Subject: Drawing robot for our online shop

Hello,

We sell learning toys online and want a table-top drawing robot for children from 3 to 12, shaped like a plump white and red chick. The child gives it a picture card; it says the word and draws the picture on paper in front of it, for colouring in. The card should stay in view meanwhile and come out easily in a small hand. We will sell card packs, so each card must cost next to nothing.

We expect 24,000 robots a year. This is a middle-priced toy, and cost matters. Our maker is a toy moulder with hand assembly. They have no two-colour moulding and no plastic welding.

The body should take up no more than 95 mm of table across. Ready for packing, the robot should fit 180 x 120 x 185 mm high and weigh under 450 g, to keep the parcel small. It must survive the courier in its box.

Drawings should fill at least 70 x 55 mm, and a closed outline should meet within 1 mm. It uses our mini felt pen: 70 mm long, 7 mm barrel, with a 5.8 mm neck 32 mm long. Allow for pens up to 10 g. A child changes the pen without tools. We need 2 hours of drawing per charge, from any USB-C charger.

Children will lean on it. Allow 100 N down on the head, 50 N on the beak, 30 N on the crest and 30 N on any button. Pressing a button must not tip it over. If somebody pushes the pen about, it must find its place again without a parent.

Tired batteries cause many returns, so our returns desk must be able to swap the battery without dismantling the rest. It has to pass EN 71 and EN 62115 for age 3 and up.

Kind regards,
Product manager

# The design

**What the brief really asks**

Three demands shape the machine. The pen must cover 70 x 55 mm in front of a body under 95 mm wide. The outline must close within 1 mm, using cheap drives. Small hands will push on everything. I plan a field 80 mm wide, from 70 to 135 mm ahead of the body's axis, to leave a margin.

**Reaching over the paper**

A robot that drives over the sheet loses at once: a 95 mm body hides a 70 x 55 mm drawing. Fixed rails need 55 mm of travel plus about 15 mm of carriage. They would stand 70 mm out over the paper even at rest, where children lean. A two-link arm with a motor at its elbow folds up, but it hangs a 37 g drive 75 mm out.

So I use four equal links in a rhombus, with both shoulder motors in the body. The field's far corner is √(40² + 135²) = 141 mm away. Links of 70 mm end at 140 mm, so I take 75. Hub stops keep the angle between the upper arms from 30 to 136 degrees, so the pen reaches from 56 to 145 mm. At the near corner one arm stands at 87 degrees, inside its 90.

**One axis for both shoulders**

Two shoulders side by side would also work, but each would need its own spring against gear backlash, or one stretched across the open slot, where fingers reach. On one axis, a single coil hides between the hubs and serves both. The motors stand shaft to shaft, one below the slot and one above, and leave the rear half free for leads. The slot's two red faces share one basic form, the upper one turned over.

**Closing the outline**

One degree of lost motion at a shoulder is 75 x π/180 = 1.3 mm at the pen. That rules out a toy servo with a dead band of that order. I choose the common 28BYJ-48 geared stepper. At 4,096 half steps a turn, each moves the pen 2π x 75 / 4,096 = 0.12 mm.

Its gears have backlash, so a torsion spring of 0.55 mm wire spreads the arms with about 11 to 17 N mm. Nib drag asks up to 0.07 N x 75 mm = 5 N mm, and I estimate as much again for friction. At the far corners the motor therefore needs about 16.5 + 10 = 27 N mm and has 30, or 34 when creeping. The margin is thin at both ends: a stronger spring overloads the motor, and a weaker one lets the gears rattle. Friction must be measured before the wire is settled.

Each hub runs on a 9 mm journal in its slot face, and the left hub's spigot runs in the right hub's sleeve. The motor shafts then carry torque, not the arms' weight.

**Lifting only the pen**

Lifting the arms at the hubs by the cam's 10 mm would make the slot 10 mm taller and slide the hubs off shaft flats only 6 mm long. A micro servo at the pen weighs about 9 g. An 8 mm geared stepper weighs 4.5 g and goes upright in a box on the right forearm.

It turns a nylon cup whose rim rises 10 mm over 290 degrees. Raising 0.4 N takes 0.4 x 10 / 5.06 rad = 0.8 N mm before friction; the motor is rated at 5. The nib parks 8 mm above the table, which leaves 2 mm of float for sag and uneven paper. A light spring and the weight of holder and pen give an estimated 0.07 N on the paper, and 0.14 N with a 10 g pen. The spring's wire is 0.15 mm: with the same turns and length, 0.2 mm would push with about 0.11 N in place of 0.03 N, and a 10 g pen's drag could then outdo the hub and elbow springs. The gearing holds the pen up, so the motor is off between lifts.

The acetal sleeve under the box is also the pen joint: it latches in the right forearm and turns in the left one. The pen's shoulder stands on a lip in the holder, which sets the nib's height, and a spring tongue grips the barrel. The pen stands 16 mm proud of its holder, enough to pull.

Drag at the nib, 40 mm below the forearm, rocks the right elbow with up to 0.07 x 40 = 2.8 N mm. A 1 N spring under the pin's cap, acting on a thrust ring of 4 mm radius, resists with 4 N mm.

**A card that costs only its print**

A radio tag would add a component to every card. A printed bar code adds none, and two reflective sensors read it as the card slides in. The card leans back 18 degrees behind the belly window. Its tip stands about 14 mm out of the crown behind the comb, with room for a finger between.

**Energy in a small base**

The two motors draw 2 x 0.24 A x 5 V = 2.4 W. With lift, logic and converter loss I count 3.5 W at the cell. A 3.7 V, 2,000 mAh cell holds 7.4 Wh, so it runs 2.1 hours. That is an 18500 cell, 53 mm long. A protected 18650 needs a body close to the 95 mm limit, but 2.1 hours leave too little for ageing. Before release the base must grow to take one, which at 3,000 mAh runs 3.7 x 3 / 3.5 = 3.2 hours; the in-line screws at both ends of the cell must move outward, and the clearance to the arms has to be worked out.

The cell lies in the base behind a wall that shields it from the lower motor. A port board above it carries the USB-C socket, charger, fuse, switch and 5 V converter. The main board stands in the head.

**Leads past moving joints**

Leads from below the slot and from the home switches rise through the closed rear half. The lift lead passes close to the shoulder axis, along the right upper arm, twice round the elbow pin and along the forearm. Two strip covers close its channels. The coil lets the elbow swing without pulling the wires.

**Where a child pushes**

With the base held, 50 N on the beak acts 88 mm above the seam: 4,390 N mm. Tilting about the rear of the shell, the two forward slot screws take 4,390 x 29.3 / (2 x (29.3² + 18.3²)) = 54 N each. Over π x 2.6 x 6 = 49 mm² of thread that is about 1 MPa. These screws stand in line with two base screws, so the pull runs straight down. A 30 N push on the comb lifts the head's two lugs on the drum with 30 x 97 / (2 x 43) = 34 N each.

The comb is weakest across its screw wells, where 10.4 mm of its stem keeps the full 4.2 mm: 30 x 22.8 x 6 / (10.4 x 4.2²) = 22 MPa, against about 40 for ABS. Its two screws take 30 x 26.8 / (2 x 4) = 100 N each, about 3 MPa on their threads. Buttons on a shelf behind the crown are pressed downward. Their outer edges lie about 26 mm from the axis, inside the 37 mm radius of the base pad. A round pad that stays clear of the base's screws has only 29 mm, and 30 N leaning 5 degrees outward would tip the robot over its edge: 2.6 x 133 = 346 N mm, against about 30 x 3 + 3.9 x 29 = 203. So the pad is notched round the six screws, and the base's lower edge is rounded by only 3.5 mm to make room for it. It holds that push with about 30 x 10 + 3.9 x 37 = 444 N mm.

**Moulding and hand assembly**

At 24,000 a year, steel moulds pay. Most pieces are ABS, with main walls of 2 mm and about 1 degree of draft. Elbow pins, sleeve and pen holder are acetal because they slide. Without two-colour moulding, red and white are separate pieces, which hide each other's edges. Without welding, screws and the sleeve's two snaps hold the toy together.

Bought parts are the motors, cell, speaker, switches, sensors, connectors, pen and 43 tapping screws.

**Order of building, and the battery**

Motors, home switches and port board go on the slot faces first, and the lower face goes on the base over the cell. The lift is built upside down in its cover, then joins the right forearm and upper arm. The hubs are wound against their spring by half a turn until a dog drops behind its stop, and go on the lower shaft. The upper face, drum and wired head follow. The left forearm, pad, pen and card come last.

To change the cell, six screws that the pad leaves free release the base, and the cell unplugs from below.

**Check against the brief**

The model does not yet have the larger cell and base needed before release: it still has the 18500 cell and the smaller base with its in-line screws.

- Body 95 mm: met, 83 mm; to be checked for the larger base, which round a 70 mm cell needs about 2 x (√(35² + 27.3²) + 2) = 93 mm before play and draft.
- Arms in, 180 x 120 x 185 mm: met, 156 x 105 x 166 mm; about 5 mm deeper with the larger base. That leaves 10 mm if the pen head must park further out to clear it; to be checked.
- Under 450 g: met, 399 g; about 20 g more with the larger cell and base.
- Field 70 x 55 mm: met, 80 x 65 mm.
- Outline within 1 mm: to be tested. The spring removes gear backlash, but elbows and pen joint keep 0.15 mm of play each, and the pen's neck 0.3 mm in the sleeve: 0.75 mm if all add up, before hubs and tilt. The full sum at the nib must be worked out before release.
- Given pen, changed without tools: met by layout; grip to be tested.
- Pens up to 10 g: lifted; line quality to be tested. A 10 g pen presses with about 0.14 N, and the hub and elbow springs are stronger than its drag. Whether the given pen still draws at 0.07 N is to be tested; if not, springs and shoulder motors must be stronger.
- Two hours: to be tested with a new cell, missed with an aged one. The sum gives 2.1 hours with a new cell, only 5 % over, and an aged one will fall short.
- USB-C charging: provided, but the port board needs a 5.1 kΩ resistor on each CC pin, not in the model yet, or many chargers stay off; to be tested with different chargers.
- Head, beak, crest and button loads: the screws and comb calculated above hold; the head's 100 N over the open slot is still to be worked out, complete mouldings and key switches to be tested.
- No tipping at the buttons: met up to a slant of 5 degrees, where about 444 N mm hold against 346; missed beyond about 6 degrees, where 30 N tips it by the same sum. How steeply children press is to be tested, and the larger base must carry a pad wide enough for it.
- Finding its place: two home switches do it at the next start; to be tested. There is no encoder, so a drawing disturbed midway is spoilt. Whether that will do is a question for the buyer; if not, the shoulders need encoders.
- Card in view and easily removed: met by layout; small hands to be tested.
- Battery swap: met, with six screws and one plug; all else stays together.
- Courier, EN 71 and EN 62115: to be tested.
- Cost, and cost per card: not costed. The 43 screws and many hand-plugged leads are heavy for a middle-priced toy. Both costs must be worked out and set against the buyer's target price.

The weakest spot is the pair of hub stops. A 30 N push at an elbow puts 30 x 75 / 9.4 = 240 N on the dog. Its closing face has 3.8 mm², so about 64 MPa, which may dent ABS. The opening stop has only 1 mm of bite and holds less: the same push gives about 100 MPa there. Before release both stops need larger faces, or the arms a stronger plastic.

design.py (build123d, millimetres) builds the pieces and their assembly, and ends with product, the parts list, where each made piece names the folder of its shop programs. Its other words: bodies: what moves as one, the first standing still; joins: how the copies of a body hold; joints: a tree, each at 0 in the pose drawn; after: joints that move first; holds_by: the pair that keeps a setting, or hand, or load; stops: copies that meet at the end of a range; loops: pins that close a linkage; followers: pushed along until they touch; springs: their two ends; cables: drawn only; order: each copy with the way it comes from, and how far; show: about six seconds of the product at work; comes_out: pulls right out; yearly: how many are made in a year; spec: the ratings, loads, sizes and flows of such a product; drives: what moves each axis; tools: tool points with their payload. Part 1 of 3:

FILE: design.py
"""Card-reading drawing robot, chick version: two coaxial geared steppers swing a rhombic five-bar linkage, and a cam lifts the pen."""

import functools
import math

from build123d import *


CUT = Mode.SUBTRACT
LOW = (Align.CENTER, Align.CENTER, Align.MIN)
HIGH = (Align.CENTER, Align.CENTER, Align.MAX)

# Mouldings and their screws
WALL, PLATE, THIN = 2.0, 2.0, 1.2
DRAFT, RIB_DRAFT, GUIDE_DRAFT, LAND = 1.0, 0.7, 0.6, 2.8  # a seat that grips is straight for LAND
PLAY, PIVOT_PLAY, PRESS, SNUG = 0.2, 0.15, 0.1, 0.04  # fits, on the diameter
SMALL, LARGE = 2.2, 2.6  # tapping screws
PILOT = {SMALL: 1.8, LARGE: 2.1}
CLEAR = {SMALL: 2.5, LARGE: 2.9}
BOSS = {SMALL: 4.6, LARGE: 5.4}
WELL = {SMALL: 4.8, LARGE: 5.5}
WELL_WALL = 1.3
GATE_FLAT = 0.5  # on the elbow pins' caps and the slot faces' skirts, it keeps the gate's vestige off the wall round them

# Base, slot and drum
HEIGHT = 166.3
BODY_R, BASE_ROUND, SHOULDER_ROUND = 41.5, 3.5, 8
PAD_D, PAD_T, PAD_PROUD, PAD_HOLE, PAD_NOTCH, SPRUE_D = 74, 1, 0.4, 6, 7, 4  # the base's sprue is cut off in the pad's hole
BASE_TOP, SLOT_MID, DRUM_FOOT, SHOULDER_Z, DECK_Z = 25.4, 33.6, 43.4, 59.6, 66.3
SLOT_HALF, SLOT_BACK, SLOT_CORNER = 7.2, 5.4, 3
FACE_R, LOWER_SKIRT, UPPER_SKIRT = 39.2, 5.5, 6.5
FACE_BACK = SLOT_HALF + PLATE
TIE_SCREWS = [(-31.8, 10.8), (31.8, 10.8)]  # here the screws of base and slot faces stand in line
REAR_SCREWS = [(-26.6, 21.8), (26.6, 21.8)]
BASE_SCREWS = [(-20, -25.5), (20, -25.5), (-9, 31.9), (9, 31.9), *TIE_SCREWS]
FACE_SCREWS = TIE_SCREWS + REAR_SCREWS
DRUM_SCREWS = [(-19, -19), (19, -19), (-24.3, 15.3), (24.3, 15.3)]
BASE_POST_Z, DRUM_POST_Z = 16, 56
LEAD_WINDOW, LOWER_WINDOW, PLUG_WINDOW = (0, 24, 26, 13), (21, 11.8, 13, 5.6), (0, 29.3, 10, 7)  # x, y, length, width
LIFT_WINDOW, DECK_WINDOW = (0, 8.5, 8, 4), (0, 17, 26, 18)

# Shoulder drives: 28BYJ-48 frame with its 5 mm shaft, 10 long, 3 mm flats and ears 35 apart
MOTOR_D, MOTOR_H, MOTOR_OFFSET, MOTOR_EARS, EAR_T, EAR_HOLE = 28, 19, 8, 35, 0.8, 4.2
SHAFT_D, SHAFT_FLATS, SHAFT_L, FLAT_L, MOTOR_BOSS_D, MOTOR_BOSS_H = 5, 3, 10, 6, 9, 1.5
MOTOR_FACE = SHAFT_L + 0.6  # the two shafts stay apart even if both are 0.5 long
RETAINER_REACH, RETAINER_FOOT, RETAINER_W, RETAINER_T = 6.5, 5, 6.6, 2.4

# Home switches and the preload spring
HOME_X, HOME_SIZE, HOME_HOLES, HOME_PINS = 22, (13, 6.5, 5.8), 6.5, 5
HOME_TIP, HOME_TRAVEL, PLUNGER_D = 3.7, 2.2, 2.4
HOME_Y = SLOT_BACK + PLATE + 0.4 + HOME_SIZE[1] / 2
HOME_BOSS_Z = -FACE_BACK - 2.7
COIL_R, COIL_WIRE, COIL_PITCH, COIL_TURNS, COIL_LEG, COIL_PRELOAD = 6.5, 0.55, 0.65, 7, 8, 190

# Linkage; arm angles count outward from straight ahead
LINK = 75
LEFT_ANGLE, RIGHT_ANGLE, ARM_RANGE = 72, 55, (-15, 90)
ARM_H, ARM_GAP, ARM_W, ARM_TIP_W, ELBOW_GAP = 6.4, 0.4, 10, 8.4, 0.3
ARM_LEVEL = ARM_H + ARM_GAP / 2
LINK_PARTING, BEAM_STEP = 1.2, 0.1
HUB_D = 25
HUB_RIM, SPRING_POCKET, FLATS_FROM, SHAFT_PLAY = 1.6, 2.4, 1.4, 0.08
HUB_JOURNAL_D, HUB_SLEEVE_D, END_PLAY = MOTOR_BOSS_D, 11.2, 0.1
SPREAD, DOG_ANGLE, DOG_R, DOG_ARC, DOG_BITE = (30, 136), 60, 8.2, 36, 1.6  # stops in the hubs limit the angle between the arms
STOP_W, RAMP_BITE = 3, 1
WIRE_WAY, WIRE_DEPTH, LOOP_DEPTH, LID_W, LID_T = 4.4, 2.7, 3.2, 5.2, 1.1
ARM_LID, FOREARM_LID, ARM_CELLS = (13.5, LINK - 6), (26.3, LINK - 6), 4
LEAD_PORT = (21.7, 27.3, -2.8, 0.2)  # from x to x, from y to y: it passes the lift motor's plug
BALL_D, CUP_D, CUP_H, CUP_SHIFT = 15, 11.4, 9, 1.7
BARREL_D, LEFT_BARREL_H, RIGHT_BARREL_H, CAP_D, CAP_T = 16.4, 12.6, 14.4, 13.2, 1.6
PIN_D, PIN_FLAT, PIN_SOCKET, PIN_SCREW_SEAT = 6, 0.6, 2.2, 3.8
BARREL_FLOOR, ELBOW_SPRING_D, ELBOW_SPRING_WIRE = LOOP_DEPTH + THIN, 11, 0.7
FOREARM_W, LEFT_FOREARM_H, RIGHT_FOREARM_H, LEFT_PARTING = 8, 7, 5.9, 5.5
LEFT_RING_D, LEFT_RING_H, LEFT_SLITS, SLIT = 15, 8.5, (102, 192, 282), 1
FOREARM_Z = SLOT_MID + ARM_LEVEL + ELBOW_GAP
ELBOW_SPRING_FITTED = RIGHT_BARREL_H - CAP_T - BARREL_FLOOR
MID_ANGLE = SPREAD[0] - ARM_RANGE[0]
COIL_ANGLE = 360 * COIL_TURNS - LEFT_ANGLE - RIGHT_ANGLE
COIL_H = COIL_PITCH * COIL_ANGLE / 360

# Pen head; x runs from the pen to the right elbow, z from the forearm's underside
RING_D, BLOCK_H, TONGUE_TIP, TONGUE_H, TONGUE_ANGLE, TONGUE_SPREAD = 14.2, 13.3, 1.2, 7.9, 246, 0.37
POCKET_END, STEP_END, STEP_FRONT = 19.4, 28.6, 4.2
HOOD_FROM, HOOD_TO, HOOD_TOP = 1.8, 8, 22.4
BOX_END, BOX_FRONT, BOX_TOP, BOX_BEVEL = 22, 5.4, 25.3, 1.5
SLEEVE_D, NOSE_D, SLEEVE_MOUTH = 11.8, 9.3, -31.5
SLEEVE_BORE, SLEEVE_SEAT, SLEEVE_LAND = 9.9, 6.5, 6.1
JOURNAL_D, JOURNAL_TOP, JOURNAL_L = 10, -2 * (ARM_LEVEL + ELBOW_GAP), 6.9
TONGUE_BARB, HOOK_BARB, HOOK_W, BARB_H, BARB_Z = 0.45, 0.5, 2.8, 1.1, 2.4  # the catches at both ends of the sleeve
HOLDER_D, HOLDER_TOP, HOLDER_L, HOLDER_SLIT_TOP = SLEEVE_BORE - 0.25, 21.6, 23, 16.1
PEN_D, PEN_L, PEN_NECK_D, PEN_NECK_L = 7, 70, 5.8, 32  # the child's pen: its cap's shoulder is its depth stop, and its end stands 16 proud to be gripped
NECK_WAY = PEN_NECK_D + 0.3  # the bores that the pen's neck runs in
PEN_STOP = -0.5  # top of the holder's lip: the nib parks 8 above the table, and the cam leaves it 2 of float
JAW_TIP, JAW_BITE, JAW_RELIEF = 6.5, 0.25, 0.5  # the pen bends the holder's tongue out by its bite at most, which is less than its relief
CAM_X, CAM_D, CAM_FOOT, CAM_LOW, CAM_RISE, CAM_RAMP, CAM_LAND, CAM_TOOTH = 12.5, 10.8, 1.3, 2.2, 10, 290, 14, 0.85
LIFT_MOTOR_D, LIFT_FACE, LIFT_MOTOR_L, LIFT_SHAFT_D, LIFT_SHAFT_FLAT, LIFT_TERMINAL_W = 8, 5.3, 18.6, 2, 1.5, 4
FINGER_R, FINGER_END, SEAT_T, PEN_SPRING_AT, PEN_SPRING_D, GUIDE_ROD_D = 0.9, 8, 1.4, (5.7, 3.55), 3, 1.5
BOX_SCREW, BOX_SCREW_SEAT, BOX_SCREW_Z, LID_NECK, HEADROOM = (23.6, 3.5), 2, 4.3, (1.1, 3.3), 0.4
CAM_TOP, POCKET_FROM = CAM_LOW + CAM_RISE, CAM_X - CAM_D / 2 - 0.45
FINGER_Z, NIB_Z = CAM_TOP + FINGER_R, PEN_STOP - PEN_NECK_L
HOOK_ROOT, HOOK_TIP, NOSE_TOP = JOURNAL_TOP - 0.8, JOURNAL_TOP - JOURNAL_L - PLAY - BARB_H, JOURNAL_TOP - LEFT_RING_H + 0.4
SEAT_Z = FINGER_Z + SEAT_T
BOX_CEILING = LIFT_FACE + LIFT_MOTOR_L
LIFT_SEAT, BOX_ROOF = BOX_CEILING - 6, BOX_CEILING - 0.7
PEN_SPRING_WIRE, PEN_SPRING_FITTED = 0.15, BOX_ROOF - SEAT_Z

# Head; its pieces lie with x across, y up and z toward the face. Outlines are (radius, height)
EGG = [(33.8, 60), (34.3, 67), (34.9, 78), (35.2, 92), (34.8, 106), (33.1, 117),
       (30.6, 125.5), (28, 132.7), (23.7, 140), (18.9, 145), (12.5, 149), (6.5, 151), (0, 151.7)]
WING = [(9.6, 67.6), (13.3, 71.5), (15.2, 74), (16.7, 77), (17.8, 82), (18.2, 92), (17.7, 103),
        (16.7, 110.6), (15.3, 115.5), (13, 120.4), (11, 123.2), (6.5, 126.6), (0, 128)]
WING_X, WING_BLEND, LIP_H, LIP_TOP = 22, 8, 1.4, 142
WINDOW_W, WINDOW_H, WINDOW_R, WINDOW_Y, WINDOW_WALL, WINDOW_PROUD = 31.2, 37.4, 11.5, 94.1, 2.5, 0.9
BEAK_W, BEAK_H, BEAK_Y, BEAK_ROOT, BEAK_TIP = 15.8, 11.2, 121.4, 31.5, 38.8
EYE_W, EYE_H, EYE_X, EYE_Y = 3.4, 6.8, 10.9, 131.3
FACE_SCREW_X, FACE_SCREW_Z, FACE_EAR_D, BEAK_FLANGE, EYE_BRIDGE = 11.8, 19.5, 6, 2.1, 1.4
COMB_W, COMB_BACK, COMB_FRONT, COMB_LOBE_Y, COMB_LOBE_R, COMB_PEAK = 25.4, 0.3, 4.5, 158.3, 4, (6.2, 8)
COMB_FOOT, COMB_SCREWS, COMB_STEM_W, COMB_STEM_END = 144.6, [(-5.5, 140.5), (5.5, 140.5)], 20, 136.5
NECK_SCREWS, TOP_SCREWS = [(-26, 72.5), (26, 72.5)], [(-23.5, 120.5), (23.5, 120.5)]
HEAD_SCREW_Z, LUG_T, LUG_W = 10.2, 2.4, 8
FRAME_SCREWS, FRAME_SCREW_Z = [(-22, 96.7), (22, 96.7)], 13
CARD_W, CARD_L, CARD_T, CARD_SHOULDER, CARD_PEAK_W = 32, 92, 0.8, 66, 6
CARD_FOOT, CARD_SLOT, CARD_LEAN, CARD_CROSS = 76.5, 1.5, 18, 119  # it leans back through the seam's plane, so that a finger goes between comb and card
CARD_HALF = [(CARD_W / 2, 0, 2.5), (CARD_W / 2, CARD_SHOULDER, 8), (CARD_PEAK_W / 2, CARD_L, 4)]  # x, y, radius
CARD_OUTLINE = CARD_HALF + [(-x, y, r) for x, y, r in reversed(CARD_HALF)]
GUIDE_W, GUIDE_FOOT, GUIDE_TOP, PLATE_TOP, GUIDE_ARCH, POST_PILOT = 38, 74, 146.4, 148, 7.2, 7
FUNNEL_FROM, FUNNEL_KNEE, FUNNEL = 130, 140, 0.9
SPEAKER_D, SPEAKER_Y, SPEAKER_Z, SPEAKER_RIM, SPEAKER_EARS, SPEAKER_EAR_D = 36, 92.5, -26, 2.5, 41.5, 5.6
SHELF_Y, SHELF_Z = 130, -15.5  # the keys stand on a shelf and are pressed down, inside the pad's circle
BUTTON_D, BUTTON_PITCH, BUTTON_Z, BUTTON_L = 6.6, 10, -20.8, 5.4
BUTTON_FLANGE_D, BUTTON_FLANGE, BUTTON_PLAY, KEY_TRAVEL = 8.2, 1.2, 0.35, 0.25
GRILLE_HOLE_D, GRILLE_PITCH, GRILLE_RINGS = 2, 4, 3
KEY_W, KEY_H, KEY_BODY_H = 6, 5, 3.5  # 6 x 6 tact switch

# Boards and supply
BOARD_T = 1.6
MAIN_SIZE, MAIN_Y, MAIN_Z, MAIN_HOLES = (62, 37), 96.7, -6.5, (44, 29.4)
MAIN_SCREWS = [(i * MAIN_HOLES[0] / 2, MAIN_Y + k * MAIN_HOLES[1] / 2) for i in (-1, 1) for k in (-1, 1)]
READER_SIZE, READER_Y, READER_Z, READER_HOLES, SENSOR_PITCH, SENSOR_SIZE = (34, 15), 124, -11.5, 27, 10, (7, 7, 6)
KEYS_SIZE, RAIL_GRIP, RAIL_END = (32.8, 13.3), 1.2, -13.8
KEYS_Y = SHELF_Y - WALL - BUTTON_PLAY - BUTTON_FLANGE - KEY_H - BOARD_T
KEYS_Z = READER_Z - PLAY - KEYS_SIZE[1] / 2
PORT_Z, PORT_W, PORT_FRONT, PORT_R, PORT_TONGUE, PORT_HOLES = 30.4, 46, 17, 38.8, (11.2, 39.9), [(-19.5, 20.2), (19.5, 20.2)]
LAMPS, LAMP_OPENING = [(-11.6, 35.1), (-15, 33.8)], (6.4, 2.2)  # charging, and on
USB_SIZE, USB_MOUTH, USB_OPENING = (8.94, 6.8, 3.2), 41.1, (9.4, 3.7)  # USB Type-C receptacle
POWER_AT, POWER_SIZE, POWER_LUGS, POWER_TRAVEL, POWER_KNOB, POWER_KNOB_L = (13, 31.6), (8.6, 4.4, 4.7), 8.2, 2, 2, 7
CELL_D, CELL_L, CELL_Y, CELL_Z = 18.5, 53, 18, 13.25  # protected 18500 cell
CRADLE_X, CRADLE_T, SHIELD_Y, SHIELD_T, SHIELD_TOP = 18.5, 1.3, 7.4, 1.6, 23
FOAM_SIZE, FOAM_ROUND = (24, 8, 3), 1.5
JST = {  # pitch, length beyond the end pins, width, height, mated height
    "PH": (2, 3.9, 4.5, 6, 8),
    "ZH": (1.5, 3, 3.5, 4.5, 5.6),
}
SH_PITCH, SH_SOCKET, SH_PLUG, SH_MATED = 1, (6, 3.6, 4.25), (5, 2.8, 5), 6.3  # JST SH, 4 ways
MAIN_SOCKETS = {  # series and ways, x, y, turn
    "left motor": ("PH5", -12, -14.6, 0),
    "right motor": ("PH5", 12, -14.6, 0),
    "supply": ("PH4", 0, -14.6, 0),
    "lift": ("SH4", -24, -4, 90),
    "right home": ("PH2", -24, 6, 90),
    "left home": ("PH2", 24, -5, 90),
    "speaker": ("PH2", 24, 5, 90),
    "reader": ("ZH4", 8, 14.6, 0),  # of another series than the supply, whose plug does not fit it
    "keys": ("PH2", -8, 14.6, 0),
}
CELL_SOCKET = ("PH3", *PLUG_WINDOW[:2], 0)  # under the port board, where it is reached with the base cup off
SUPPLY_PADS, READER_PADS, KEYS_PADS, PAD_PITCH = (-5, 19.4), (0, -5.6), (10.6, -4), 3.6  # where leads are soldered in


def slope(length, angle=DRAFT):
    return abs(length) * math.tan(math.radians(angle))


def polar(r, angle):
    return Vector(r * math.cos(math.radians(angle)), r * math.sin(math.radians(angle)))


def taper(d0, z0, d1, z1):
    """A cone or cylinder about z, d0 across at z0 and d1 at z1."""
    plane = Plane((0, 0, z0), x_dir=(1, 0, 0), z_dir=(0, 0, z1 - z0))
    return Solid.make_cylinder(d0 / 2, abs(z1 - z0), plane) if d0 == d1 else Solid.make_cone(d0 / 2, d1 / 2, abs(z1 - z0), plane)


def rod(d, z0, z1):
    return taper(d, z0, d, z1)


def boss(d, root, tip):
    """A drafted boss or core pin, d across at its tip."""
    return taper(d + 2 * slope(tip - root, RIB_DRAFT), root, d, tip)


def pilot(screw, mouth, floor):
    """A tapping screw's drafted pilot hole with its lead-in."""
    d, start = PILOT[screw], mouth + math.copysign(0.35, floor - mouth)
    return taper(d, start, d - 2 * slope(floor - start, RIB_DRAFT), floor).fuse(taper(d + 0.6, mouth, d, start))


def seat(d, mouth, floor):
    """The bore of a press fit: a lead-in, a drafted length, and the straight land at its floor."""
    way = math.copysign(1, floor - mouth)
    start, land = mouth + 0.3 * way, floor - LAND * way
    wide = d + 2 * slope(land - start, RIB_DRAFT)
    return rod(d, land, floor).fuse(taper(wide, start, d, land), taper(wide + 0.5, mouth, wide, start))


def well(screw, root, tip):
    """The outside of a screw well."""
    return boss(WELL[screw] + 2 * WELL_WALL, root, tip)


def well_bore(screw, mouth, tip, floor=PLATE):
    """The inside of a screw well, with the clearance hole through its floor."""
    step = tip - math.copysign(floor, tip - mouth)
    return boss(WELL[screw], mouth, step).fuse(rod(CLEAR[screw], step, tip))


def block(x0, x1, y0, y1, z0, z1):
    return Solid.make_box(x1 - x0, y1 - y0, z1 - z0, Plane((x0, y0, z0)))


def rib(x0, x1, y0, y1, root, tip, angle=RIB_DRAFT):
    """A rib or steel blade that narrows from its root."""
    ends = [Wire.make_rect(x1 - x0 - 2 * s, y1 - y0 - 2 * s, Plane(((x0 + x1) / 2, (y0 + y1) / 2, z))) for s, z in ((0, root), (slope(tip - root, angle), tip))]
    return Solid.make_loft(ends, ruled=True)


def web(start, end, root, tip):
    """A drafted rib from one boss to another."""
    run = Vector(end) - Vector(start)
    return rib(0, run.length, -0.75, 0.75, root, tip).moved(Location(start, math.degrees(math.atan2(run.Y, run.X))))


def window(x, y, length, width, z0, z1):
    with BuildPart(mode=Mode.PRIVATE) as way:
        with BuildSketch(Plane((x, y, z0))):
            RectangleRounded(length, width, min(2.5, width / 2 - 0.2))
        extrude(amount=z1 - z0)
    return way.part


# ---------------------------------------------------------------- base, slot and drum


def slot_cutter(edge, beyond):
    """What the slot takes out of a shell, from the shell's edge to past its seam."""
    way = math.copysign(1, beyond - edge)
    back = SLOT_BACK + PLATE
    with BuildPart(mode=Mode.PRIVATE) as cutter:
        with BuildSketch(Plane.YZ) as side:
            with BuildLine():
                Polyline((-50, edge), (back, edge), (back + slope(beyond - edge), beyond), (-50, beyond), close=True)
            make_face()
            fillet(side.vertices().sort_by_distance((back, edge - way, 0))[0], SLOT_CORNER)
        extrude(amount=50, both=True)
    return cutter.part


def port_openings():
    """Openings for the USB-C socket, the slide switch and the two lamps, astride the seam between base and drum."""
    with BuildPart(mode=Mode.PRIVATE) as openings:
        with BuildSketch(Plane.XZ.offset(-34)):
            with Locations((0, SLOT_MID)):
                SlotOverall(*USB_OPENING)
            with Locations((POWER_AT[0], PORT_Z + BOARD_T + POWER_SIZE[2] / 2)):
                Rectangle(POWER_KNOB + POWER_TRAVEL + 0.6, POWER_KNOB + 0.6)
            with Locations(((LAMPS[0][0] + LAMPS[1][0]) / 2, SLOT_MID)):
                SlotOverall(*LAMP_OPENING)
        extrude(amount=-10)
    return openings.part


def make_base():
    round_z, floor = PAD_PROUD + BASE_ROUND, PAD_T + PLATE
    foot_r, seam_r = BODY_R - slope(BASE_TOP - round_z), BODY_R - slope(SLOT_MID - BASE_TOP, RIB_DRAFT)
    flat_r, recess_r = foot_r - BASE_ROUND, PAD_D / 2 + 0.2
    with BuildPart() as base:
        with BuildSketch(Plane.XZ):
            with BuildLine():
                Polyline((0, PAD_T), (recess_r, PAD_T), (recess_r + 0.2, PAD_PROUD), (flat_r, PAD_PROUD))
                RadiusArc((flat_r, PAD_PROUD), (foot_r, round_z), -BASE_ROUND)
                Polyline((foot_r, round_z), (BODY_R, BASE_TOP), (seam_r, SLOT_MID), (BODY_R - WALL, SLOT_MID), (foot_r - WALL, floor + BASE_ROUND - WALL))
                RadiusArc((foot_r - WALL, floor + BASE_ROUND - WALL), (flat_r, floor), BASE_ROUND - WALL)
                Polyline((flat_r, floor), (0, floor), (0, PAD_T))
            make_face()
        revolve(axis=Axis.Z)
        add(slot_cutter(BASE_TOP, SLOT_MID + 1), mode=CUT)
        add(boss(SPRUE_D, PAD_T, PAD_PROUD))
        # Cradle for the cell, and the wall that shields it from the motor with air on both sides
        add(rib(-CRADLE_X - 2, CRADLE_X + 2, SHIELD_Y - SHIELD_T / 2, SHIELD_Y + SHIELD_T / 2, floor - 0.5, SHIELD_TOP))
        for x in (-CRADLE_X, CRADLE_X):
            add(rib(x - CRADLE_T / 2, x + CRADLE_T / 2, SHIELD_Y, CELL_Y + 10.4, floor - 0.5, CELL_Z - 3))
        for x, y in TIE_SCREWS:
            add(rib(*sorted(math.copysign(end, x) for end in (CELL_L / 2 + 0.1, abs(x))), y + 1, y + 1 + CRADLE_T, floor - 0.5, CELL_Z + 2))
        with Locations((0, CELL_Y, CELL_Z)):
            Cylinder(CELL_D / 2, CELL_L, rotation=(0, 90, 0), mode=CUT)
        # Screw wells
        with Locations(*BASE_SCREWS):
            add(well(LARGE, floor - 0.6, BASE_POST_Z))
            add(well_bore(LARGE, 0, BASE_POST_Z), mode=CUT)
        # Charging port, switch, lamps and the rebate for their board
        add(port_openings(), mode=CUT)
        add(block(-PORT_TONGUE[0] / 2 - 0.2, PORT_TONGUE[0] / 2 + 0.2, 36, PORT_TONGUE[1] + 0.15, PORT_Z, SLOT_MID), mode=CUT)
    return base.part


def make_drum():
    top_r = BODY_R - slope(SHOULDER_Z - DRUM_FOOT)
    centre = Vector(top_r - SHOULDER_ROUND, SHOULDER_Z)
    seat_r, under = EGG[1][0] + 0.2, DECK_Z - PLATE
    neck = (seat_r, centre.Y + math.sqrt(SHOULDER_ROUND**2 - (seat_r - centre.X) ** 2))
    inner = (centre.X + math.sqrt((SHOULDER_ROUND - WALL) ** 2 - (under - centre.Y) ** 2), under)
    with BuildPart() as drum:
        with BuildSketch(Plane.XZ):
            with BuildLine():
                Polyline((top_r - WALL, SHOULDER_Z), (BODY_R - WALL, SLOT_MID),
                         (BODY_R - slope(DRUM_FOOT - SLOT_MID, RIB_DRAFT), SLOT_MID), (BODY_R, DRUM_FOOT), (top_r, SHOULDER_Z))
                RadiusArc((top_r, SHOULDER_Z), neck, -SHOULDER_ROUND)
                Polyline(neck, (seat_r - 0.1, DECK_Z), (0, DECK_Z), (0, under), inner)
                RadiusArc(inner, (top_r - WALL, SHOULDER_Z), SHOULDER_ROUND - WALL)
            make_face()
        revolve(axis=Axis.Z)
        add(slot_cutter(DRUM_FOOT, SLOT_MID - 1), mode=CUT)
        add(port_openings(), mode=CUT)
        add(window(*DECK_WINDOW, under, DECK_Z), mode=CUT)
        # Screw wells
        with Locations(*DRUM_SCREWS):
            add(well(LARGE, under, DRUM_POST_Z))
            add(well_bore(LARGE, DECK_Z, DRUM_POST_Z), mode=CUT)
        # Arched lugs that the head's lower screws clamp
        for x, z in NECK_SCREWS:
            add(rib(x - LUG_W / 2, x + LUG_W / 2, -HEAD_SCREW_Z - 0.06, -HEAD_SCREW_Z + LUG_T + 0.06, DECK_Z, z + LUG_W / 2))
        add(lug_arches(), mode=CUT)
    return drum.part


def lug_arches():
    """The steel that rises through the deck and forms the lugs' screw holes."""
    r, under = CLEAR[LARGE] / 2, DECK_Z - PLATE
    with BuildPart(mode=Mode.PRIVATE) as arches:
        with BuildSketch(Plane.XZ.offset(HEAD_SCREW_Z + 0.4)):
            for x, z in NECK_SCREWS:
                with Locations((x, z)):
                    Circle(r)
                Polygon((x - r - slope(z - under), under), (x + r + slope(z - under), under), (x + r, z), (x - r, z), align=None)
        extrude(amount=-LUG_T - 0.8)
    return arches.part


def slot_face(edge, skirt):
    """What both red slot faces share. z counts from the slot's middle, the plate lies below it, and the shell ends at -edge."""
    floor, back, wall_h = -SLOT_HALF, -FACE_BACK, SLOT_HALF
    rim_r, pocket_r = BODY_R - 0.1, HUB_D / 2 + 0.6
    with BuildPart(mode=Mode.PRIVATE) as face:
        # The rim, which shows in the slot, with the rear wall
        add(taper(2 * rim_r, -edge, 2 * (rim_r - slope(edge, RIB_DRAFT)), 0))
        add(slot_cutter(-edge, 1), mode=Mode.INTERSECT)
        with BuildSketch(Plane.YZ) as mouth:
            Polygon((-50, floor), (SLOT_BACK - slope(wall_h), floor), (SLOT_BACK, 0), (SLOT_BACK, 1), (-50, 1), align=None)
            fillet(mouth.vertices().sort_by_distance((SLOT_BACK, floor, 0))[0], 1.5)
        extrude(amount=50, both=True, mode=CUT)
        with BuildSketch(Plane.XZ):
            Polygon((rim_r - 1.6, floor), (rim_r + 0.2, floor - (edge - SLOT_HALF) * 0.3), (rim_r + 0.2, floor), align=None)
        revolve(axis=Axis((0, 0, 0), (0, 0, -1)), revolution_arc=180, mode=CUT)
        # The plate, and its skirt that stiffens it and centres the shell
        add(taper(2 * FACE_R, floor, 2 * FACE_R - 0.2, -edge - skirt))
        add(taper(2 * FACE_R - 2 * PLATE, back, 2 * FACE_R - 2 * PLATE + 0.2, -edge - skirt), mode=CUT)
        add(rib(-FACE_R, FACE_R, FACE_R - GATE_FLAT, BODY_R, -edge - skirt, floor), mode=CUT)
        add(rod(2 * FACE_R, floor, 0) & rib(-50, 50, SLOT_BACK + 0.6, SLOT_BACK + PLATE + 0.3, floor, 0))
        # Pocket for the hubs
        add(boss(2 * (pocket_r + PLATE), floor, 0) & block(-20, 20, SLOT_BACK + 0.5, 20, floor, 0))
        add(boss(2 * pocket_r, 0, floor), mode=CUT)
        # Motor seat, ear pins and the retainers' bosses
        add(rod(MOTOR_BOSS_D + 2.6, back, -MOTOR_FACE))
        with Locations((0, -MOTOR_OFFSET)):
            with GridLocations(MOTOR_EARS, 0, 2, 1):
                add(rod(EAR_HOLE + 1.8, back, -MOTOR_FACE))
                add(taper(EAR_HOLE - PLAY / 2, -MOTOR_FACE, EAR_HOLE - 2 * PLAY, -MOTOR_FACE - 3 * EAR_T))
                add(boss(1.9, -MOTOR_FACE - 3 * EAR_T, back), mode=CUT)
            add(block(-5, 5, 2.5 - MOTOR_D / 2, 2.5 + THIN - MOTOR_D / 2, -MOTOR_FACE, back))
            with GridLocations(MOTOR_EARS + 2 * RETAINER_REACH, 0, 2, 1):
                add(boss(BOSS[LARGE], back, -MOTOR_FACE - RETAINER_FOOT))
                add(pilot(LARGE, -MOTOR_FACE - RETAINER_FOOT, back), mode=CUT)
        # Greased thrust ring and bearing for the hub; the same bore centres the motor
        add(rod(HUB_D - 0.8, floor, -ARM_LEVEL - END_PLAY) - rod(HUB_D - 2 * HUB_RIM, floor, 0))
        bore = HUB_JOURNAL_D + PIVOT_PLAY
        add([rod(bore, floor, -MOTOR_FACE), taper(bore + 0.6, floor, bore, floor - 0.3), taper(bore + 0.6, -MOTOR_FACE, bore, 0.3 - MOTOR_FACE)], mode=CUT)
        # Seat of the home switch, the notch for its plunger, and a rib that bridges the notch
        level = -ARM_LEVEL + ARM_H / 2
        pad, notch = level - HOME_SIZE[2] / 2, PLUNGER_D / 2 + 0.3
        with Locations((-HOME_X + HOME_HOLES / 2, HOME_Y)):
            add(rod(BOSS[SMALL], floor, pad))
            add(taper(2.2, pad, 2, pad + 3))
        with Locations((-HOME_X - HOME_HOLES / 2, HOME_Y)):
            add(rod(BOSS[SMALL], floor, pad))
            add(boss(BOSS[SMALL], back, HOME_BOSS_Z))
            add(pilot(SMALL, pad, HOME_BOSS_Z), mode=CUT)
        with BuildSketch(Plane.XZ.offset(1 - SLOT_BACK)):
            with Locations((-HOME_X, level)):
                Circle(notch)
                Polygon((-notch, 0), (notch, 0), (notch + slope(level), -level), (-notch - slope(level), -level), align=None)
        extrude(amount=-4, mode=CUT)
        add(rib(PLATE - FACE_R, -HUB_D / 2, SLOT_BACK - 0.5, SLOT_BACK + 0.9, back, back - 4))
    return face.part


def make_lower_slot_face():
    floor, back, post, port = -SLOT_HALF, -FACE_BACK, BASE_POST_Z - SLOT_MID, PORT_Z - SLOT_MID
    with BuildPart() as face:
        add(slot_face(SLOT_MID - BASE_TOP, LOWER_SKIRT))
        # Bosses for the base, the upper face and the port board
        with Locations(*BASE_SCREWS):
            add(boss(BOSS[LARGE], back, post))
            add(pilot(LARGE, post, back), mode=CUT)
        with Locations(*FACE_SCREWS):
            add(boss(BOSS[LARGE], floor, SLOT_HALF))
        # Webs tie these to each other and to the rear wall
        for (x, y), rear in zip(TIE_SCREWS, REAR_SCREWS):
            add(web((x, y), rear, floor, SLOT_HALF - 2))
            add(rib(x - 1.8, x + 1.8, SLOT_BACK + 1, y, floor, -0.2))
        with Locations(*FACE_SCREWS):
            add(pilot(LARGE, SLOT_HALF, floor), mode=CUT)
        with Locations(*PORT_HOLES):
            add(boss(BOSS[SMALL], floor, port))
            add(pilot(SMALL, port, back), mode=CUT)
        add([window(*way, back, floor) for way in (LOWER_WINDOW, PLUG_WINDOW)], mode=CUT)
    return face.part


def make_upper_slot_face():
    """It lies upside down in the product."""
    floor, back, post = -SLOT_HALF, -FACE_BACK, SLOT_MID - DRUM_POST_Z
    with BuildPart() as face:
        add(slot_face(DRUM_FOOT - SLOT_MID, UPPER_SKIRT))
        # Posts for the drum, sockets for the lower face's bosses, and the ways of the leads
        with Locations(*DRUM_SCREWS):
            add(boss(BOSS[LARGE], back, post))
            add(pilot(LARGE, post, back), mode=CUT)
        with Locations(*REAR_SCREWS):
            add(rod(BOSS[LARGE] + 2.2, floor, floor + 1.2))
            add(taper(BOSS[LARGE] + PLAY, floor, BOSS[LARGE] + PLAY + 0.15, floor + 1.2), mode=CUT)
        with Locations(*FACE_SCREWS):
            add(rod(CLEAR[LARGE], floor, back), mode=CUT)
        add(window(*LEAD_WINDOW, back, floor), mode=CUT)
        add(window(*LIFT_WINDOW, back, floor), mode=CUT)
    return face.part


def make_retainer():
    """A stiff toe clamp, one on each ear of a motor: its toe seats round the ear's pin just before its lug meets the boss. z counts from the motor's face"""
    toe, foot, back = SNUG - EAR_T, -RETAINER_FOOT, -RETAINER_FOOT - RETAINER_T
    with BuildPart() as clamp:
        with BuildSketch(Plane.XY.offset(back)):
            with Locations((RETAINER_REACH / 2, 0)):
                SlotCenterToCenter(RETAINER_REACH, RETAINER_W)
        extrude(amount=RETAINER_T)
        add(boss(RETAINER_W - PLAY, foot, toe))
        add(boss(EAR_HOLE - PLAY / 2, toe, back), mode=CUT)
        with Locations((RETAINER_REACH, 0)):
            add(rod(CLEAR[LARGE], foot, back), mode=CUT)
    return clamp.part


def make_pad():
    """Notched round the base's screws, so that the base comes off with the pad in place"""
    with BuildPart() as pad:
        Cylinder(PAD_D / 2, PAD_T, align=LOW)
        Cylinder(PAD_HOLE / 2, PAD_T, align=LOW, mode=CUT)
        for x, y in BASE_SCREWS:
            notch = block(-PAD_NOTCH / 2, PAD_D, -PAD_NOTCH / 2, PAD_NOTCH / 2, 0, PAD_T)
            add(notch.moved(Location((x, y), math.degrees(math.atan2(y, x)))), mode=CUT)
    return pad.part


def make_cell_foam():
    with BuildPart() as foam:
        with BuildSketch():
            RectangleRounded(*FOAM_SIZE[:2], FOAM_ROUND)
        extrude(amount=FOAM_SIZE[2])
    return foam.part


# ---------------------------------------------------------------- links


def beam_section(x, width, z0, z1, parting, r0, r1):
    """A link's section at x: widest at the parting, with corners r0 at z0 and r1 at z1."""
    low, high = width / 2 - slope(parting - z0, 2), width / 2 - slope(z1 - parting, 2)
    with BuildSketch(Plane.YZ.offset(x), mode=Mode.PRIVATE) as section:
        Polygon((-low, z0), (low, z0), (width / 2, parting), (high, z1), (-high, z1), (-width / 2, parting), align=None)
        fillet(section.vertices().group_by(Axis.Y)[0], r0)
        fillet(section.vertices().group_by(Axis.Y)[-1], r1)
    return section.sketch


def cored_cells(start, end, count, mouth, floor):
    """The pockets between a link's cross ribs."""
    pitch = (end - start + THIN) / count
    return [rib(start + k * pitch, start + (k + 1) * pitch - THIN, -WIRE_WAY / 2 + 0.1, WIRE_WAY / 2 - 0.1, mouth, floor, DRAFT) for k in range(count)]


def lid_rebate(span):
    return block(*span, -LID_W / 2, LID_W / 2, 0, BEAM_STEP + LID_T)


def elbow_cup():
    """The cup on the left elbow's ball, cut away toward the front."""
    with BuildPart(mode=Mode.PRIVATE) as cup:
        with Locations((LINK + CUP_SHIFT, 0)):
            add(taper(CUP_D, LINK_PARTING + 0.2, CUP_D - 0.3, CUP_H))
            add(boss(CUP_D - 2.8, CUP_H, ARM_H - 0.6), mode=CUT)
        with BuildSketch(Plane.YZ.offset(LINK)):
            Polygon((-1.5, CUP_H + 0.5), (3, ARM_H - 1.8), (CUP_D / 2, 0), (CUP_D, 0), (CUP_D, CUP_H + 0.5), align=None)
        extrude(amount=CUP_D, both=True, mode=CUT)
    return cup.part


def pin_flat(play, z0, z1):
    """What the flat takes off the end of an elbow pin, so that it cannot turn its screw loose"""
    return block(PIN_D / 2 - PIN_FLAT + play, PIN_D, -PIN_D, PIN_D, z0, z1)


def hub_dog():
    """The dog in the right hub, which reaches into the left one"""
    rim, floor = HUB_D / 2 - HUB_RIM, ARM_H - SPRING_POCKET
    with BuildPart(mode=Mode.PRIVATE) as dog:
        with BuildSketch(Plane.XY.offset(floor)):
            Polygon((0, 0), polar(HUB_D, -DOG_ARC / 2), polar(HUB_D, DOG_ARC / 2), align=None)
            Circle(rim + 0.5, mode=Mode.INTERSECT)
            Circle(DOG_R, mode=CUT)
        extrude(amount=SPRING_POCKET + ARM_GAP + DOG_BITE, taper=RIB_DRAFT)
        add(rod(HUB_D, ARM_H - 0.1, 2 * ARM_H) - rod(2 * (rim - 0.35), 0, 2 * ARM_H), mode=CUT)
    return dog.part.rotate(Axis.Z, -DOG_ANGLE)


def hub_stops():
    """The dog's two stops in the left hub. The spring's notch backs the first; as the spring is wound, the dog rides up the second one's ramp and drops behind it"""
    floor, tip = ARM_H - SPRING_POCKET, ARM_H - DOG_BITE
    band = rod(HUB_D - HUB_RIM, floor, ARM_H) - boss(2 * DOG_R, ARM_H, floor)
    with BuildPart(mode=Mode.PRIVATE) as ramp:
        with BuildSketch(Plane.YZ):
            Polygon((0, floor), (5.5, floor), (5.5, tip - 0.4), (1.5, tip + RAMP_BITE), (0, tip + RAMP_BITE), align=None)
        extrude(amount=HUB_D / 2)
    stops = (block(0, HUB_D / 2, -STOP_W, 0, floor, ARM_H), ramp.part)
    return [(stop & band).rotate(Axis.Z, DOG_ANGLE + spread + side * DOG_ARC / 2) for stop, spread, side in zip(stops, SPREAD, (-1, 1))]


def shaft_bore(mouth, top):
    """The sliding fit on the motor's shaft: round, then a lead-in to the flats. The spring keeps it on one flank"""
    d, flat = SHAFT_D + SHAFT_PLAY, (SHAFT_FLATS + SHAFT_PLAY) / 2
    with BuildPart(mode=Mode.PRIVATE) as bore:
        with BuildSketch(Plane.YZ):
            Polygon((flat, top), (flat, FLATS_FROM), (flat + 1.3, FLATS_FROM - 1.1), (flat + 1.3, mouth), (0, mouth), (0, top), align=None)
            mirror(about=Plane.YZ)
        extrude(amount=d, both=True)
        add(taper(d + 0.5, mouth, d, FLATS_FROM) + rod(d, FLATS_FROM, top), mode=Mode.INTERSECT)
    return bore.part


def nose(d, root, tip):
    """A drafted journal or spigot with its lead-in."""
    end = tip - math.copysign(0.3, tip - root)
    return boss(d, root, end).fuse(taper(d, end, d - 0.6, tip))


def upper_arm(left):
    """z = 0 is the face toward the motor and the forearm, so the right arm lies upside down in the product."""
    hub_r, ball_r, spring_floor = HUB_D / 2, BALL_D / 2, ARM_H - SPRING_POCKET
    journal, thrust = ARM_LEVEL - MOTOR_FACE + MOTOR_BOSS_H + PLAY, PLAY / 2 - ELBOW_GAP
    shoulder, sleeve = ARM_LEVEL - END_PLAY / 2, ARM_LEVEL + ARM_GAP / 2 + SPRING_POCKET - PLAY
    with BuildPart() as arm:
        loft([beam_section(x, w, BEAM_STEP, ARM_H - BEAM_STEP, LINK_PARTING, 0.9, 2.8) for x, w in ((hub_r - 3, ARM_W), (LINK - 3, ARM_TIP_W))], ruled=True)
        with BuildSketch(Plane.XZ) as hub:
            Polygon((0, 0), (hub_r - 0.05, 0), (hub_r, LINK_PARTING), (hub_r - slope(ARM_H), ARM_H), (0, ARM_H), align=None)
            fillet([v for v in hub.vertices() if v.X > 1 and v.Y != LINK_PARTING], 0.6)
        revolve(axis=Axis.Z)
        # The ball at the elbow
        with BuildSketch(Plane.XZ):
            with BuildLine():
                Polyline((LINK, ARM_H + 0.3), (LINK, 0), (LINK + ball_r - 0.5, 0), (LINK + ball_r, LINK_PARTING))
                RadiusArc((LINK + ball_r, LINK_PARTING), (LINK + 1.7, ARM_H + 0.3), -6)
                Line((LINK + 1.7, ARM_H + 0.3), (LINK, ARM_H + 0.3))
            make_face()
        revolve(axis=Axis((LINK, 0, 0), (0, 0, 1)))
        if left:
            add(elbow_cup())
        # Pockets for the lead and the spring, with the notch for the spring's leg
        add(boss(HUB_D - 2 * HUB_RIM, 0, WIRE_DEPTH), mode=CUT)
        add(boss(HUB_D - 2 * HUB_RIM, ARM_H, spring_floor), mode=CUT)
        for x in (COIL_R - COIL_WIRE / 2 - 0.62, COIL_R + COIL_WIRE / 2 + 0.85):
            add(block(x - 0.6, x + 0.6, 6, hub_r, spring_floor, ARM_H - 0.1) & rod(HUB_D - HUB_RIM, 0, ARM_H))
        # Ribbed channel for the lead
        add(rib(hub_r - 3, LINK - 4, -WIRE_WAY / 2, WIRE_WAY / 2, 0, WIRE_DEPTH), mode=CUT)
        add(cored_cells(hub_r + 1.5, LINK - ball_r - 1, ARM_CELLS, WIRE_DEPTH, ARM_H - WALL), mode=CUT)
        if not left:
            add(lid_rebate(ARM_LID), mode=CUT)
        # Room for the lead's coil, the keyed socket of the elbow pin and the well of its screw
        with Locations((LINK, 0)):
            add(boss(BALL_D - 3, 0, LOOP_DEPTH), mode=CUT)
            add(boss(PIN_D + 2, LOOP_DEPTH, thrust))
            add(rod(PIN_D + PLAY / 2, thrust, PIN_SOCKET) - pin_flat(SNUG, thrust, PIN_SOCKET), mode=CUT)
            add(well_bore(SMALL, CUP_H, PIN_SOCKET, PIN_SCREW_SEAT - PIN_SOCKET), mode=CUT)
        # The journal in the slot face. The left hub's spigot runs in the right hub's sleeve, so the pair lies between two bearings
        add(nose(HUB_JOURNAL_D, WIRE_DEPTH, journal))
        if left:
            add([nose(HUB_JOURNAL_D, spring_floor, shoulder), *hub_stops()])
        else:
            bore = HUB_JOURNAL_D + PIVOT_PLAY
            add([boss(HUB_SLEEVE_D, spring_floor, sleeve), hub_dog()])
            add([boss(bore, sleeve, shoulder), taper(bore + 0.6, sleeve, bore, sleeve - 0.3)], mode=CUT)
        add(shaft_bore(journal, shoulder), mode=CUT)
    return arm.part


def make_left_upper_arm():
    return upper_arm(True)


def make_right_upper_arm():
    return upper_arm(False)


def barrel(height, parting):
    """A forearm's elbow barrel, solid; z = 0 faces the upper arm."""
    r = BARREL_D / 2
    with BuildPart(mode=Mode.PRIVATE) as solid:
        with BuildSketch(Plane.XZ) as half:
            Polygon((0, 0), (r - 0.15, 0), (r, parting), (r - slope(height - parting, RIB_DRAFT), height), (0, height), align=None)
            fillet([v for v in half.vertices() if v.X > 1 and v.Y != parting], 0.8)
        revolve(axis=Axis.Z)
    return solid.part.moved(Location((LINK, 0, 0)))


def barrel_rooms(height):
    """Groove for the lead's coil, bearing bore, and the cored room under the pin's cap"""
    floor, thrust, wall = BARREL_FLOOR, height - CAP_T - PLAY / 2, CAP_D / 2 + PLAY
    bore = (PIN_D + PIVOT_PLAY) / 2 + slope(PIN_SOCKET + ELBOW_GAP, RIB_DRAFT)
    wide = bore + slope(thrust - 0.3, RIB_DRAFT)
    tube = wide + THIN
    with BuildPart(mode=Mode.PRIVATE) as rooms:
        with BuildSketch(Plane.XZ):
            Polygon((bore + 1.05, 0), (wall - 0.1, 0), (wall - 0.15, LOOP_DEPTH), (bore + 1.15, LOOP_DEPTH), align=None)
            Polygon((0, 0), (bore, 0), (wide, thrust - 0.3), (wide + 0.3, thrust), (tube, thrust), (tube + slope(thrust - floor), floor),
                    (wall - slope(height - floor), floor), (wall, height), (0, height), align=None)
        revolve(axis=Axis.Z)
    return rooms.part.moved(Location((LINK, 0, 0)))


def make_left_forearm():
    """z = 0 faces the upper arm, so it lies upside down in the product; the pen is at the origin."""
    with BuildPart() as arm:
        extrude(beam_section(LEFT_RING_D / 2 - 2, FOREARM_W, 0.2, LEFT_FOREARM_H, LEFT_PARTING, 3.2, 1.4), amount=LINK - 10)
        add(barrel(LEFT_BARREL_H, LEFT_PARTING))
        with BuildSketch(Plane.XZ) as ring:
            Polygon((0, 0), (LEFT_RING_D / 2 - 0.12, 0), (LEFT_RING_D / 2, LEFT_PARTING), (LEFT_RING_D / 2 - 0.08, LEFT_RING_H), (0, LEFT_RING_H), align=None)
            fillet([v for v in ring.vertices() if v.X > 1 and v.Y != LEFT_PARTING], 0.7)
        revolve(axis=Axis.Z)
        # Bearing of the sleeve, and the recess that its hook runs in
        add(boss(JOURNAL_D + PIVOT_PLAY, 0, JOURNAL_L), mode=CUT)
        add(rod(JOURNAL_D + 2 * HOOK_BARB + 4 * PLAY, JOURNAL_L, LEFT_RING_H), mode=CUT)
        for angle in LEFT_SLITS:
            add(rib(JOURNAL_D / 2 - 1, LEFT_RING_D, -SLIT / 2 - 0.05, SLIT / 2 + 0.05, 0, LEFT_PARTING).rotate(Axis.Z, angle), mode=CUT)
        add(barrel_rooms(LEFT_BARREL_H), mode=CUT)
        # Ribbed underside
        add(cored_cells(LEFT_RING_D / 2 + 0.8, LINK - BARREL_D / 2 - 0.5, ARM_CELLS, LEFT_FOREARM_H, 0.2 + WALL), mode=CUT)
    return arm.part


def tongue_slits(radius, angle, foot, top):
    """The two slits that free a spring tongue in a tube's wall."""
    gap = radius * TONGUE_SPREAD
    return [rib(radius - 3.2, radius + 0.3, y - SLIT / 2 - 0.08, y + SLIT / 2 + 0.08, foot, top).rotate(Axis.Z, angle) for y in (-gap, gap)]


def tongue_gap(radius, tip, foot):
    """What the wall lacks below a tongue's tip."""
    half = radius * TONGUE_SPREAD + SLIT / 2 + 0.2
    return rib(radius - 3.3, radius + 0.4, -half, half, foot, tip).rotate(Axis.Z, TONGUE_ANGLE)


def finger_way(foot, top):
    """The way of the holder's finger and spring seat through ring and sleeve"""
    with BuildPart(mode=Mode.PRIVATE) as way:
        with BuildSketch(Plane.XY.offset(top)):
            with Locations((3.2, -FINGER_R - 0.35)):
                Rectangle(5.6, 7.1, align=Align.MIN)
        extrude(amount=foot - top, taper=RIB_DRAFT)
    return way.part


def barb_window():
    """The groove down the ring's bore that thins the tongue, and through which the mould forms its barb"""
    half = RING_D / 2 * TONGUE_SPREAD
    way = boss(SLEEVE_D + 0.06, BLOCK_H, BARB_Z) & rib(SLEEVE_BORE / 2 - 1.5, RING_D, -half, half, BLOCK_H, BARB_Z)
    return way.rotate(Axis.Z, TONGUE_ANGLE)


def barb(root, catch, tip, width, angle):
    """A barb on a round wall at radius root, reaching to radius tip; it catches upward at height catch"""
    back = root + math.copysign(0.3, root - tip)
    with BuildPart(mode=Mode.PRIVATE) as solid:
        with BuildSketch(Plane.XZ):
            Polygon((back, catch), (tip, catch), (tip, catch - 0.3), (root, catch - BARB_H), (back, catch - BARB_H), align=None)
        revolve(axis=Axis.Z)
        add(block(0, RING_D, -width / 2, width / 2, catch - BARB_H, catch), mode=Mode.INTERSECT)
    return solid.part.rotate(Axis.Z, angle)

def housing_outline(inset):
    """Plan of the lift housing on the right forearm."""
    half = RING_D / 2 - inset
    with BuildSketch(mode=Mode.PRIVATE) as plan:
        Polygon((0, -half), (POCKET_END - inset, -half), (POCKET_END - inset, -STEP_FRONT + inset),
                (STEP_END - inset, -STEP_FRONT + inset), (STEP_END - inset, half), (0, half), align=None)
        fillet(plan.vertices().sort_by_distance((POCKET_END, -half, 0))[0], 2.4 - inset)
        fillet(plan.vertices().sort_by_distance((POCKET_END - inset, -STEP_FRONT + inset, 0))[0], 0.4)
        fillet(plan.vertices().sort_by_distance((STEP_END, half, 0))[0], 2.4 - inset)
        fillet(plan.vertices().sort_by_distance((STEP_END, -STEP_FRONT, 0))[0], 0.5)
    return plan.sketch


def make_right_forearm():
    ring_r, step_top = RING_D / 2, BLOCK_H - THIN
    with BuildPart() as arm:
        with BuildSketch():
            add(housing_outline(0))
            Circle(ring_r)
        extrude(amount=BLOCK_H, taper=RIB_DRAFT)
        add(block(POCKET_END + 0.5, STEP_END + 1, -ring_r, ring_r, step_top, BLOCK_H), mode=CUT)
        extrude(beam_section(STEP_END - 2, FOREARM_W, BEAM_STEP, RIGHT_FOREARM_H, LINK_PARTING, 0.9, 2.2), amount=LINK - STEP_END - 3)
        # The sweep from the housing down to the beam
        with BuildPart(mode=Mode.PRIVATE) as gusset:
            with BuildSketch(Plane.XZ):
                with BuildLine():
                    Polyline((STEP_END + 9, 2.4), (STEP_END - 0.9, 2.4), (STEP_END - 0.9, step_top - 0.4), (STEP_END - 0.1, step_top - 0.4))
                    Spline((STEP_END - 0.1, step_top - 0.4), (STEP_END + 1.8, RIGHT_FOREARM_H + 0.6), (STEP_END + 9, 2.4), tangents=[(0.1, -1), (1, -0.35)])
                make_face()
            extrude(amount=FOREARM_W, both=True)
            add(rib(0, LINK, 0.15 - FOREARM_W / 2, FOREARM_W / 2 - 0.15, 0, BLOCK_H), mode=Mode.INTERSECT)
        add(gusset.part)
        add(barrel(RIGHT_BARREL_H, LINK_PARTING))
        add(barrel_rooms(RIGHT_BARREL_H), mode=CUT)
        # Seat of the sleeve, guide of the holder, and the tongue that latches the sleeve
        add(seat(SLEEVE_D - SNUG, 0, SLEEVE_SEAT), mode=CUT)
        add(boss(SLEEVE_BORE, BLOCK_H, SLEEVE_SEAT), mode=CUT)
        add(barb(SLEEVE_D / 2 + 0.05, BARB_Z, SLEEVE_D / 2 - TONGUE_BARB, RING_D * TONGUE_SPREAD, TONGUE_ANGLE))
        add([*tongue_slits(ring_r, TONGUE_ANGLE, 0, TONGUE_H), tongue_gap(ring_r, TONGUE_TIP, 0), barb_window()], mode=CUT)
        # Pocket for the cam and the lead; a pip under the cam's middle keeps the motor from ever leaving its seat
        with BuildSketch(Plane.XY.offset(BLOCK_H)):
            add(housing_outline(THIN))
            Rectangle(2 * POCKET_FROM, RING_D, mode=CUT)
        extrude(amount=CAM_FOOT - 0.3 - BLOCK_H, taper=RIB_DRAFT, mode=CUT)
        with Locations((CAM_X, 0)):
            add(taper(2.4, CAM_FOOT - 0.3, 1.6, CAM_FOOT - END_PLAY))
        add(finger_way(CAM_LOW, BLOCK_H), mode=CUT)
        # Well of the screw that holds both covers
        add(rib(BOX_SCREW[0], STEP_END - 1, LID_NECK[0] - 1, ring_r - 0.6, CAM_FOOT - 0.5, BOX_SCREW_Z))
        with Locations(BOX_SCREW):
            add(well(SMALL, CAM_FOOT - 0.5, BOX_SCREW_Z) & block(-5, 5, -5, ring_r - BOX_SCREW[1] - 0.6, 0, BLOCK_H))
            add(well_bore(SMALL, 0, BOX_SCREW_Z, BOX_SCREW_Z - BOX_SCREW_SEAT - LID_T), mode=CUT)
        add(rib(BOX_SCREW[0], FOREARM_LID[0] + LID_T + 2 * PLAY, LID_NECK[0], LID_NECK[1] + 0.1, 0, BOX_SCREW_SEAT + LID_T), mode=CUT)
        # Channel for the lead
        add(rib(STEP_END + 0.2, LINK - 5.6, -WIRE_WAY / 2, WIRE_WAY / 2, 0, WIRE_DEPTH), mode=CUT)
        add(lead_port(), mode=CUT)
        add(cored_cells(STEP_END + 2.6, LINK - BARREL_D / 2 - 0.5, ARM_CELLS - 1, WIRE_DEPTH, RIGHT_FOREARM_H - PLATE), mode=CUT)
        add(lid_rebate(FOREARM_LID), mode=CUT)
    return arm.part


def lead_port():
    """The window in the housing's floor that the plug goes through, and the open slot from there to the channel that the lead is laid in"""
    start, end, front, back = LEAD_PORT
    return rib(start, STEP_END + 1.4, front, back, 0, BOX_SCREW_Z) - block(end, LINK, -RING_D, RING_D, WIRE_DEPTH + 0.6, BLOCK_H)


def box_rooms():
    """The inside of the box cover"""
    with BuildPart(mode=Mode.PRIVATE) as rooms:
        with BuildSketch(Plane.XY.offset(BLOCK_H - THIN)):
            with Locations((HOOD_FROM + THIN, -BOX_FRONT + THIN)):
                Rectangle(BOX_END - HOOD_FROM - 2 * THIN, BOX_FRONT + RING_D / 2 - 0.14 - 2 * THIN, align=Align.MIN)
        extrude(amount=BOX_ROOF - BLOCK_H + THIN, taper=RIB_DRAFT)
        add(boss(HOLDER_D + 0.5, BLOCK_H - THIN, HOLDER_TOP + HEADROOM))
    return rooms.part


def make_box_cover():
    ring_r, tail = RING_D / 2 - 0.14, BLOCK_H - THIN
    key, side = LIFT_TERMINAL_W / 2 + PLAY / 2, RING_D / 2 - THIN
    with BuildPart() as cover:
        for z, inset in ((BLOCK_H, 0), (BOX_TOP - BOX_BEVEL, 0.15), (BOX_TOP, BOX_BEVEL)):
            with BuildSketch(Plane(((HOOD_FROM + BOX_END) / 2, (ring_r - BOX_FRONT) / 2, z))):
                RectangleRounded(BOX_END - HOOD_FROM - 0.2 - 2 * inset, ring_r + BOX_FRONT - 2 * inset, 2.2 - inset)
        loft(ruled=True)
        # The hood beside the holder, flush with the forearm's front
        with BuildPart(mode=Mode.PRIVATE) as hood:
            with BuildSketch(Plane.YZ):
                Polygon((-ring_r, BLOCK_H), (ring_r - 0.3, BLOCK_H), (ring_r - 0.45, BOX_TOP - 2), (ring_r - 2.4, BOX_TOP),
                        (BOX_BEVEL - BOX_FRONT, BOX_TOP), (0.14 - ring_r, BOX_TOP - 3), align=None)
            extrude(amount=BOX_END)
            add(rib(HOOD_FROM - 0.1, HOOD_TO + 0.1, -RING_D, RING_D, BLOCK_H, BOX_TOP), mode=Mode.INTERSECT)
        add(hood.part)
        with BuildSketch(Plane.XZ):
            with BuildLine():
                Polyline((HOOD_FROM - 0.1, HOOD_TOP), (0, HOOD_TOP), (0, BOX_TOP), (HOOD_FROM + 3.4, BOX_TOP))
                RadiusArc((HOOD_FROM + 3.4, BOX_TOP), (HOOD_FROM - 0.1, HOOD_TOP), -4)
            make_face()
        extrude(amount=RING_D, both=True, mode=CUT)
        # The tail that closes the low part of the housing
        with BuildSketch(Plane.XY.offset(tail)):
            add(housing_outline(0.13))
            Rectangle(2 * (POCKET_END + 0.6), 2 * RING_D, mode=CUT)
        extrude(amount=THIN + 0.1)
        # Room for holder, spring and lead; the motor's seat, slotted for its terminal block so that it cannot turn
        add(box_rooms(), mode=CUT)
        add(rod(PEN_D + 0.6, HOOD_TOP - 1, BOX_TOP), mode=CUT)
        with Locations((CAM_X, 0)):
            collar = boss(LIFT_MOTOR_D + 2.2, BOX_CEILING - 0.5, LIFT_SEAT) + rib(-2.6, 2.6, 0, ring_r - 0.6, BOX_CEILING - 0.5, LIFT_SEAT)
            add(collar & rib(-7, 7, -BOX_FRONT + 0.6, 7, BOX_CEILING - 0.5, LIFT_SEAT))
            add(rib(0, LIFT_MOTOR_D / 2 + 1.5, -key, key, LIFT_SEAT, BOX_ROOF), mode=CUT)
            add(seat(LIFT_MOTOR_D - PRESS, LIFT_SEAT, BOX_CEILING), mode=CUT)
        with Locations(PEN_SPRING_AT):
            add(boss(GUIDE_ROD_D, BOX_ROOF + 0.1, CAM_LOW + FINGER_R))
        # A lug and a keel locate it in the pocket; the keel carries a pull on the hood to the screw
        add(rib(POCKET_FROM + 0.1, HOOD_TO - 0.05, 0.1 - side, 1.4 - side, BLOCK_H, BLOCK_H - 2.5))
        keel = rib(BOX_END - 5, STEP_END - 2.4, side - 1.6, side, BOX_ROOF + 0.1, BOX_SCREW_Z)
        add(keel - block(BOX_END - THIN + 0.3, STEP_END, 0, RING_D, tail + 0.5, BOX_TOP))
        with Locations(BOX_SCREW):
            add(boss(BOSS[SMALL] - 0.4, tail, BOX_SCREW_Z))
            add(pilot(SMALL, BOX_SCREW_Z, tail), mode=CUT)
    return cover.part


def sleeve_window():
    """Where the barb of the right forearm's tongue catches the sleeve"""
    x, half = polar(SLEEVE_BORE / 2 + 0.3, TONGUE_ANGLE).X, RING_D / 2 * TONGUE_SPREAD - 0.3
    return block(x - half, x + half, -RING_D, -SLEEVE_D / 6, BARB_Z - BARB_H - PLAY, BARB_Z + PLAY)


def hook_slot():
    """The U-shaped slot that frees the sleeve's hook"""
    half = HOOK_W / 2
    return block(-half - SLIT, half + SLIT, PEN_D / 3, RING_D, HOOK_TIP - SLIT, HOOK_ROOT) - block(-half, half, 0, RING_D, HOOK_TIP, HOOK_ROOT)
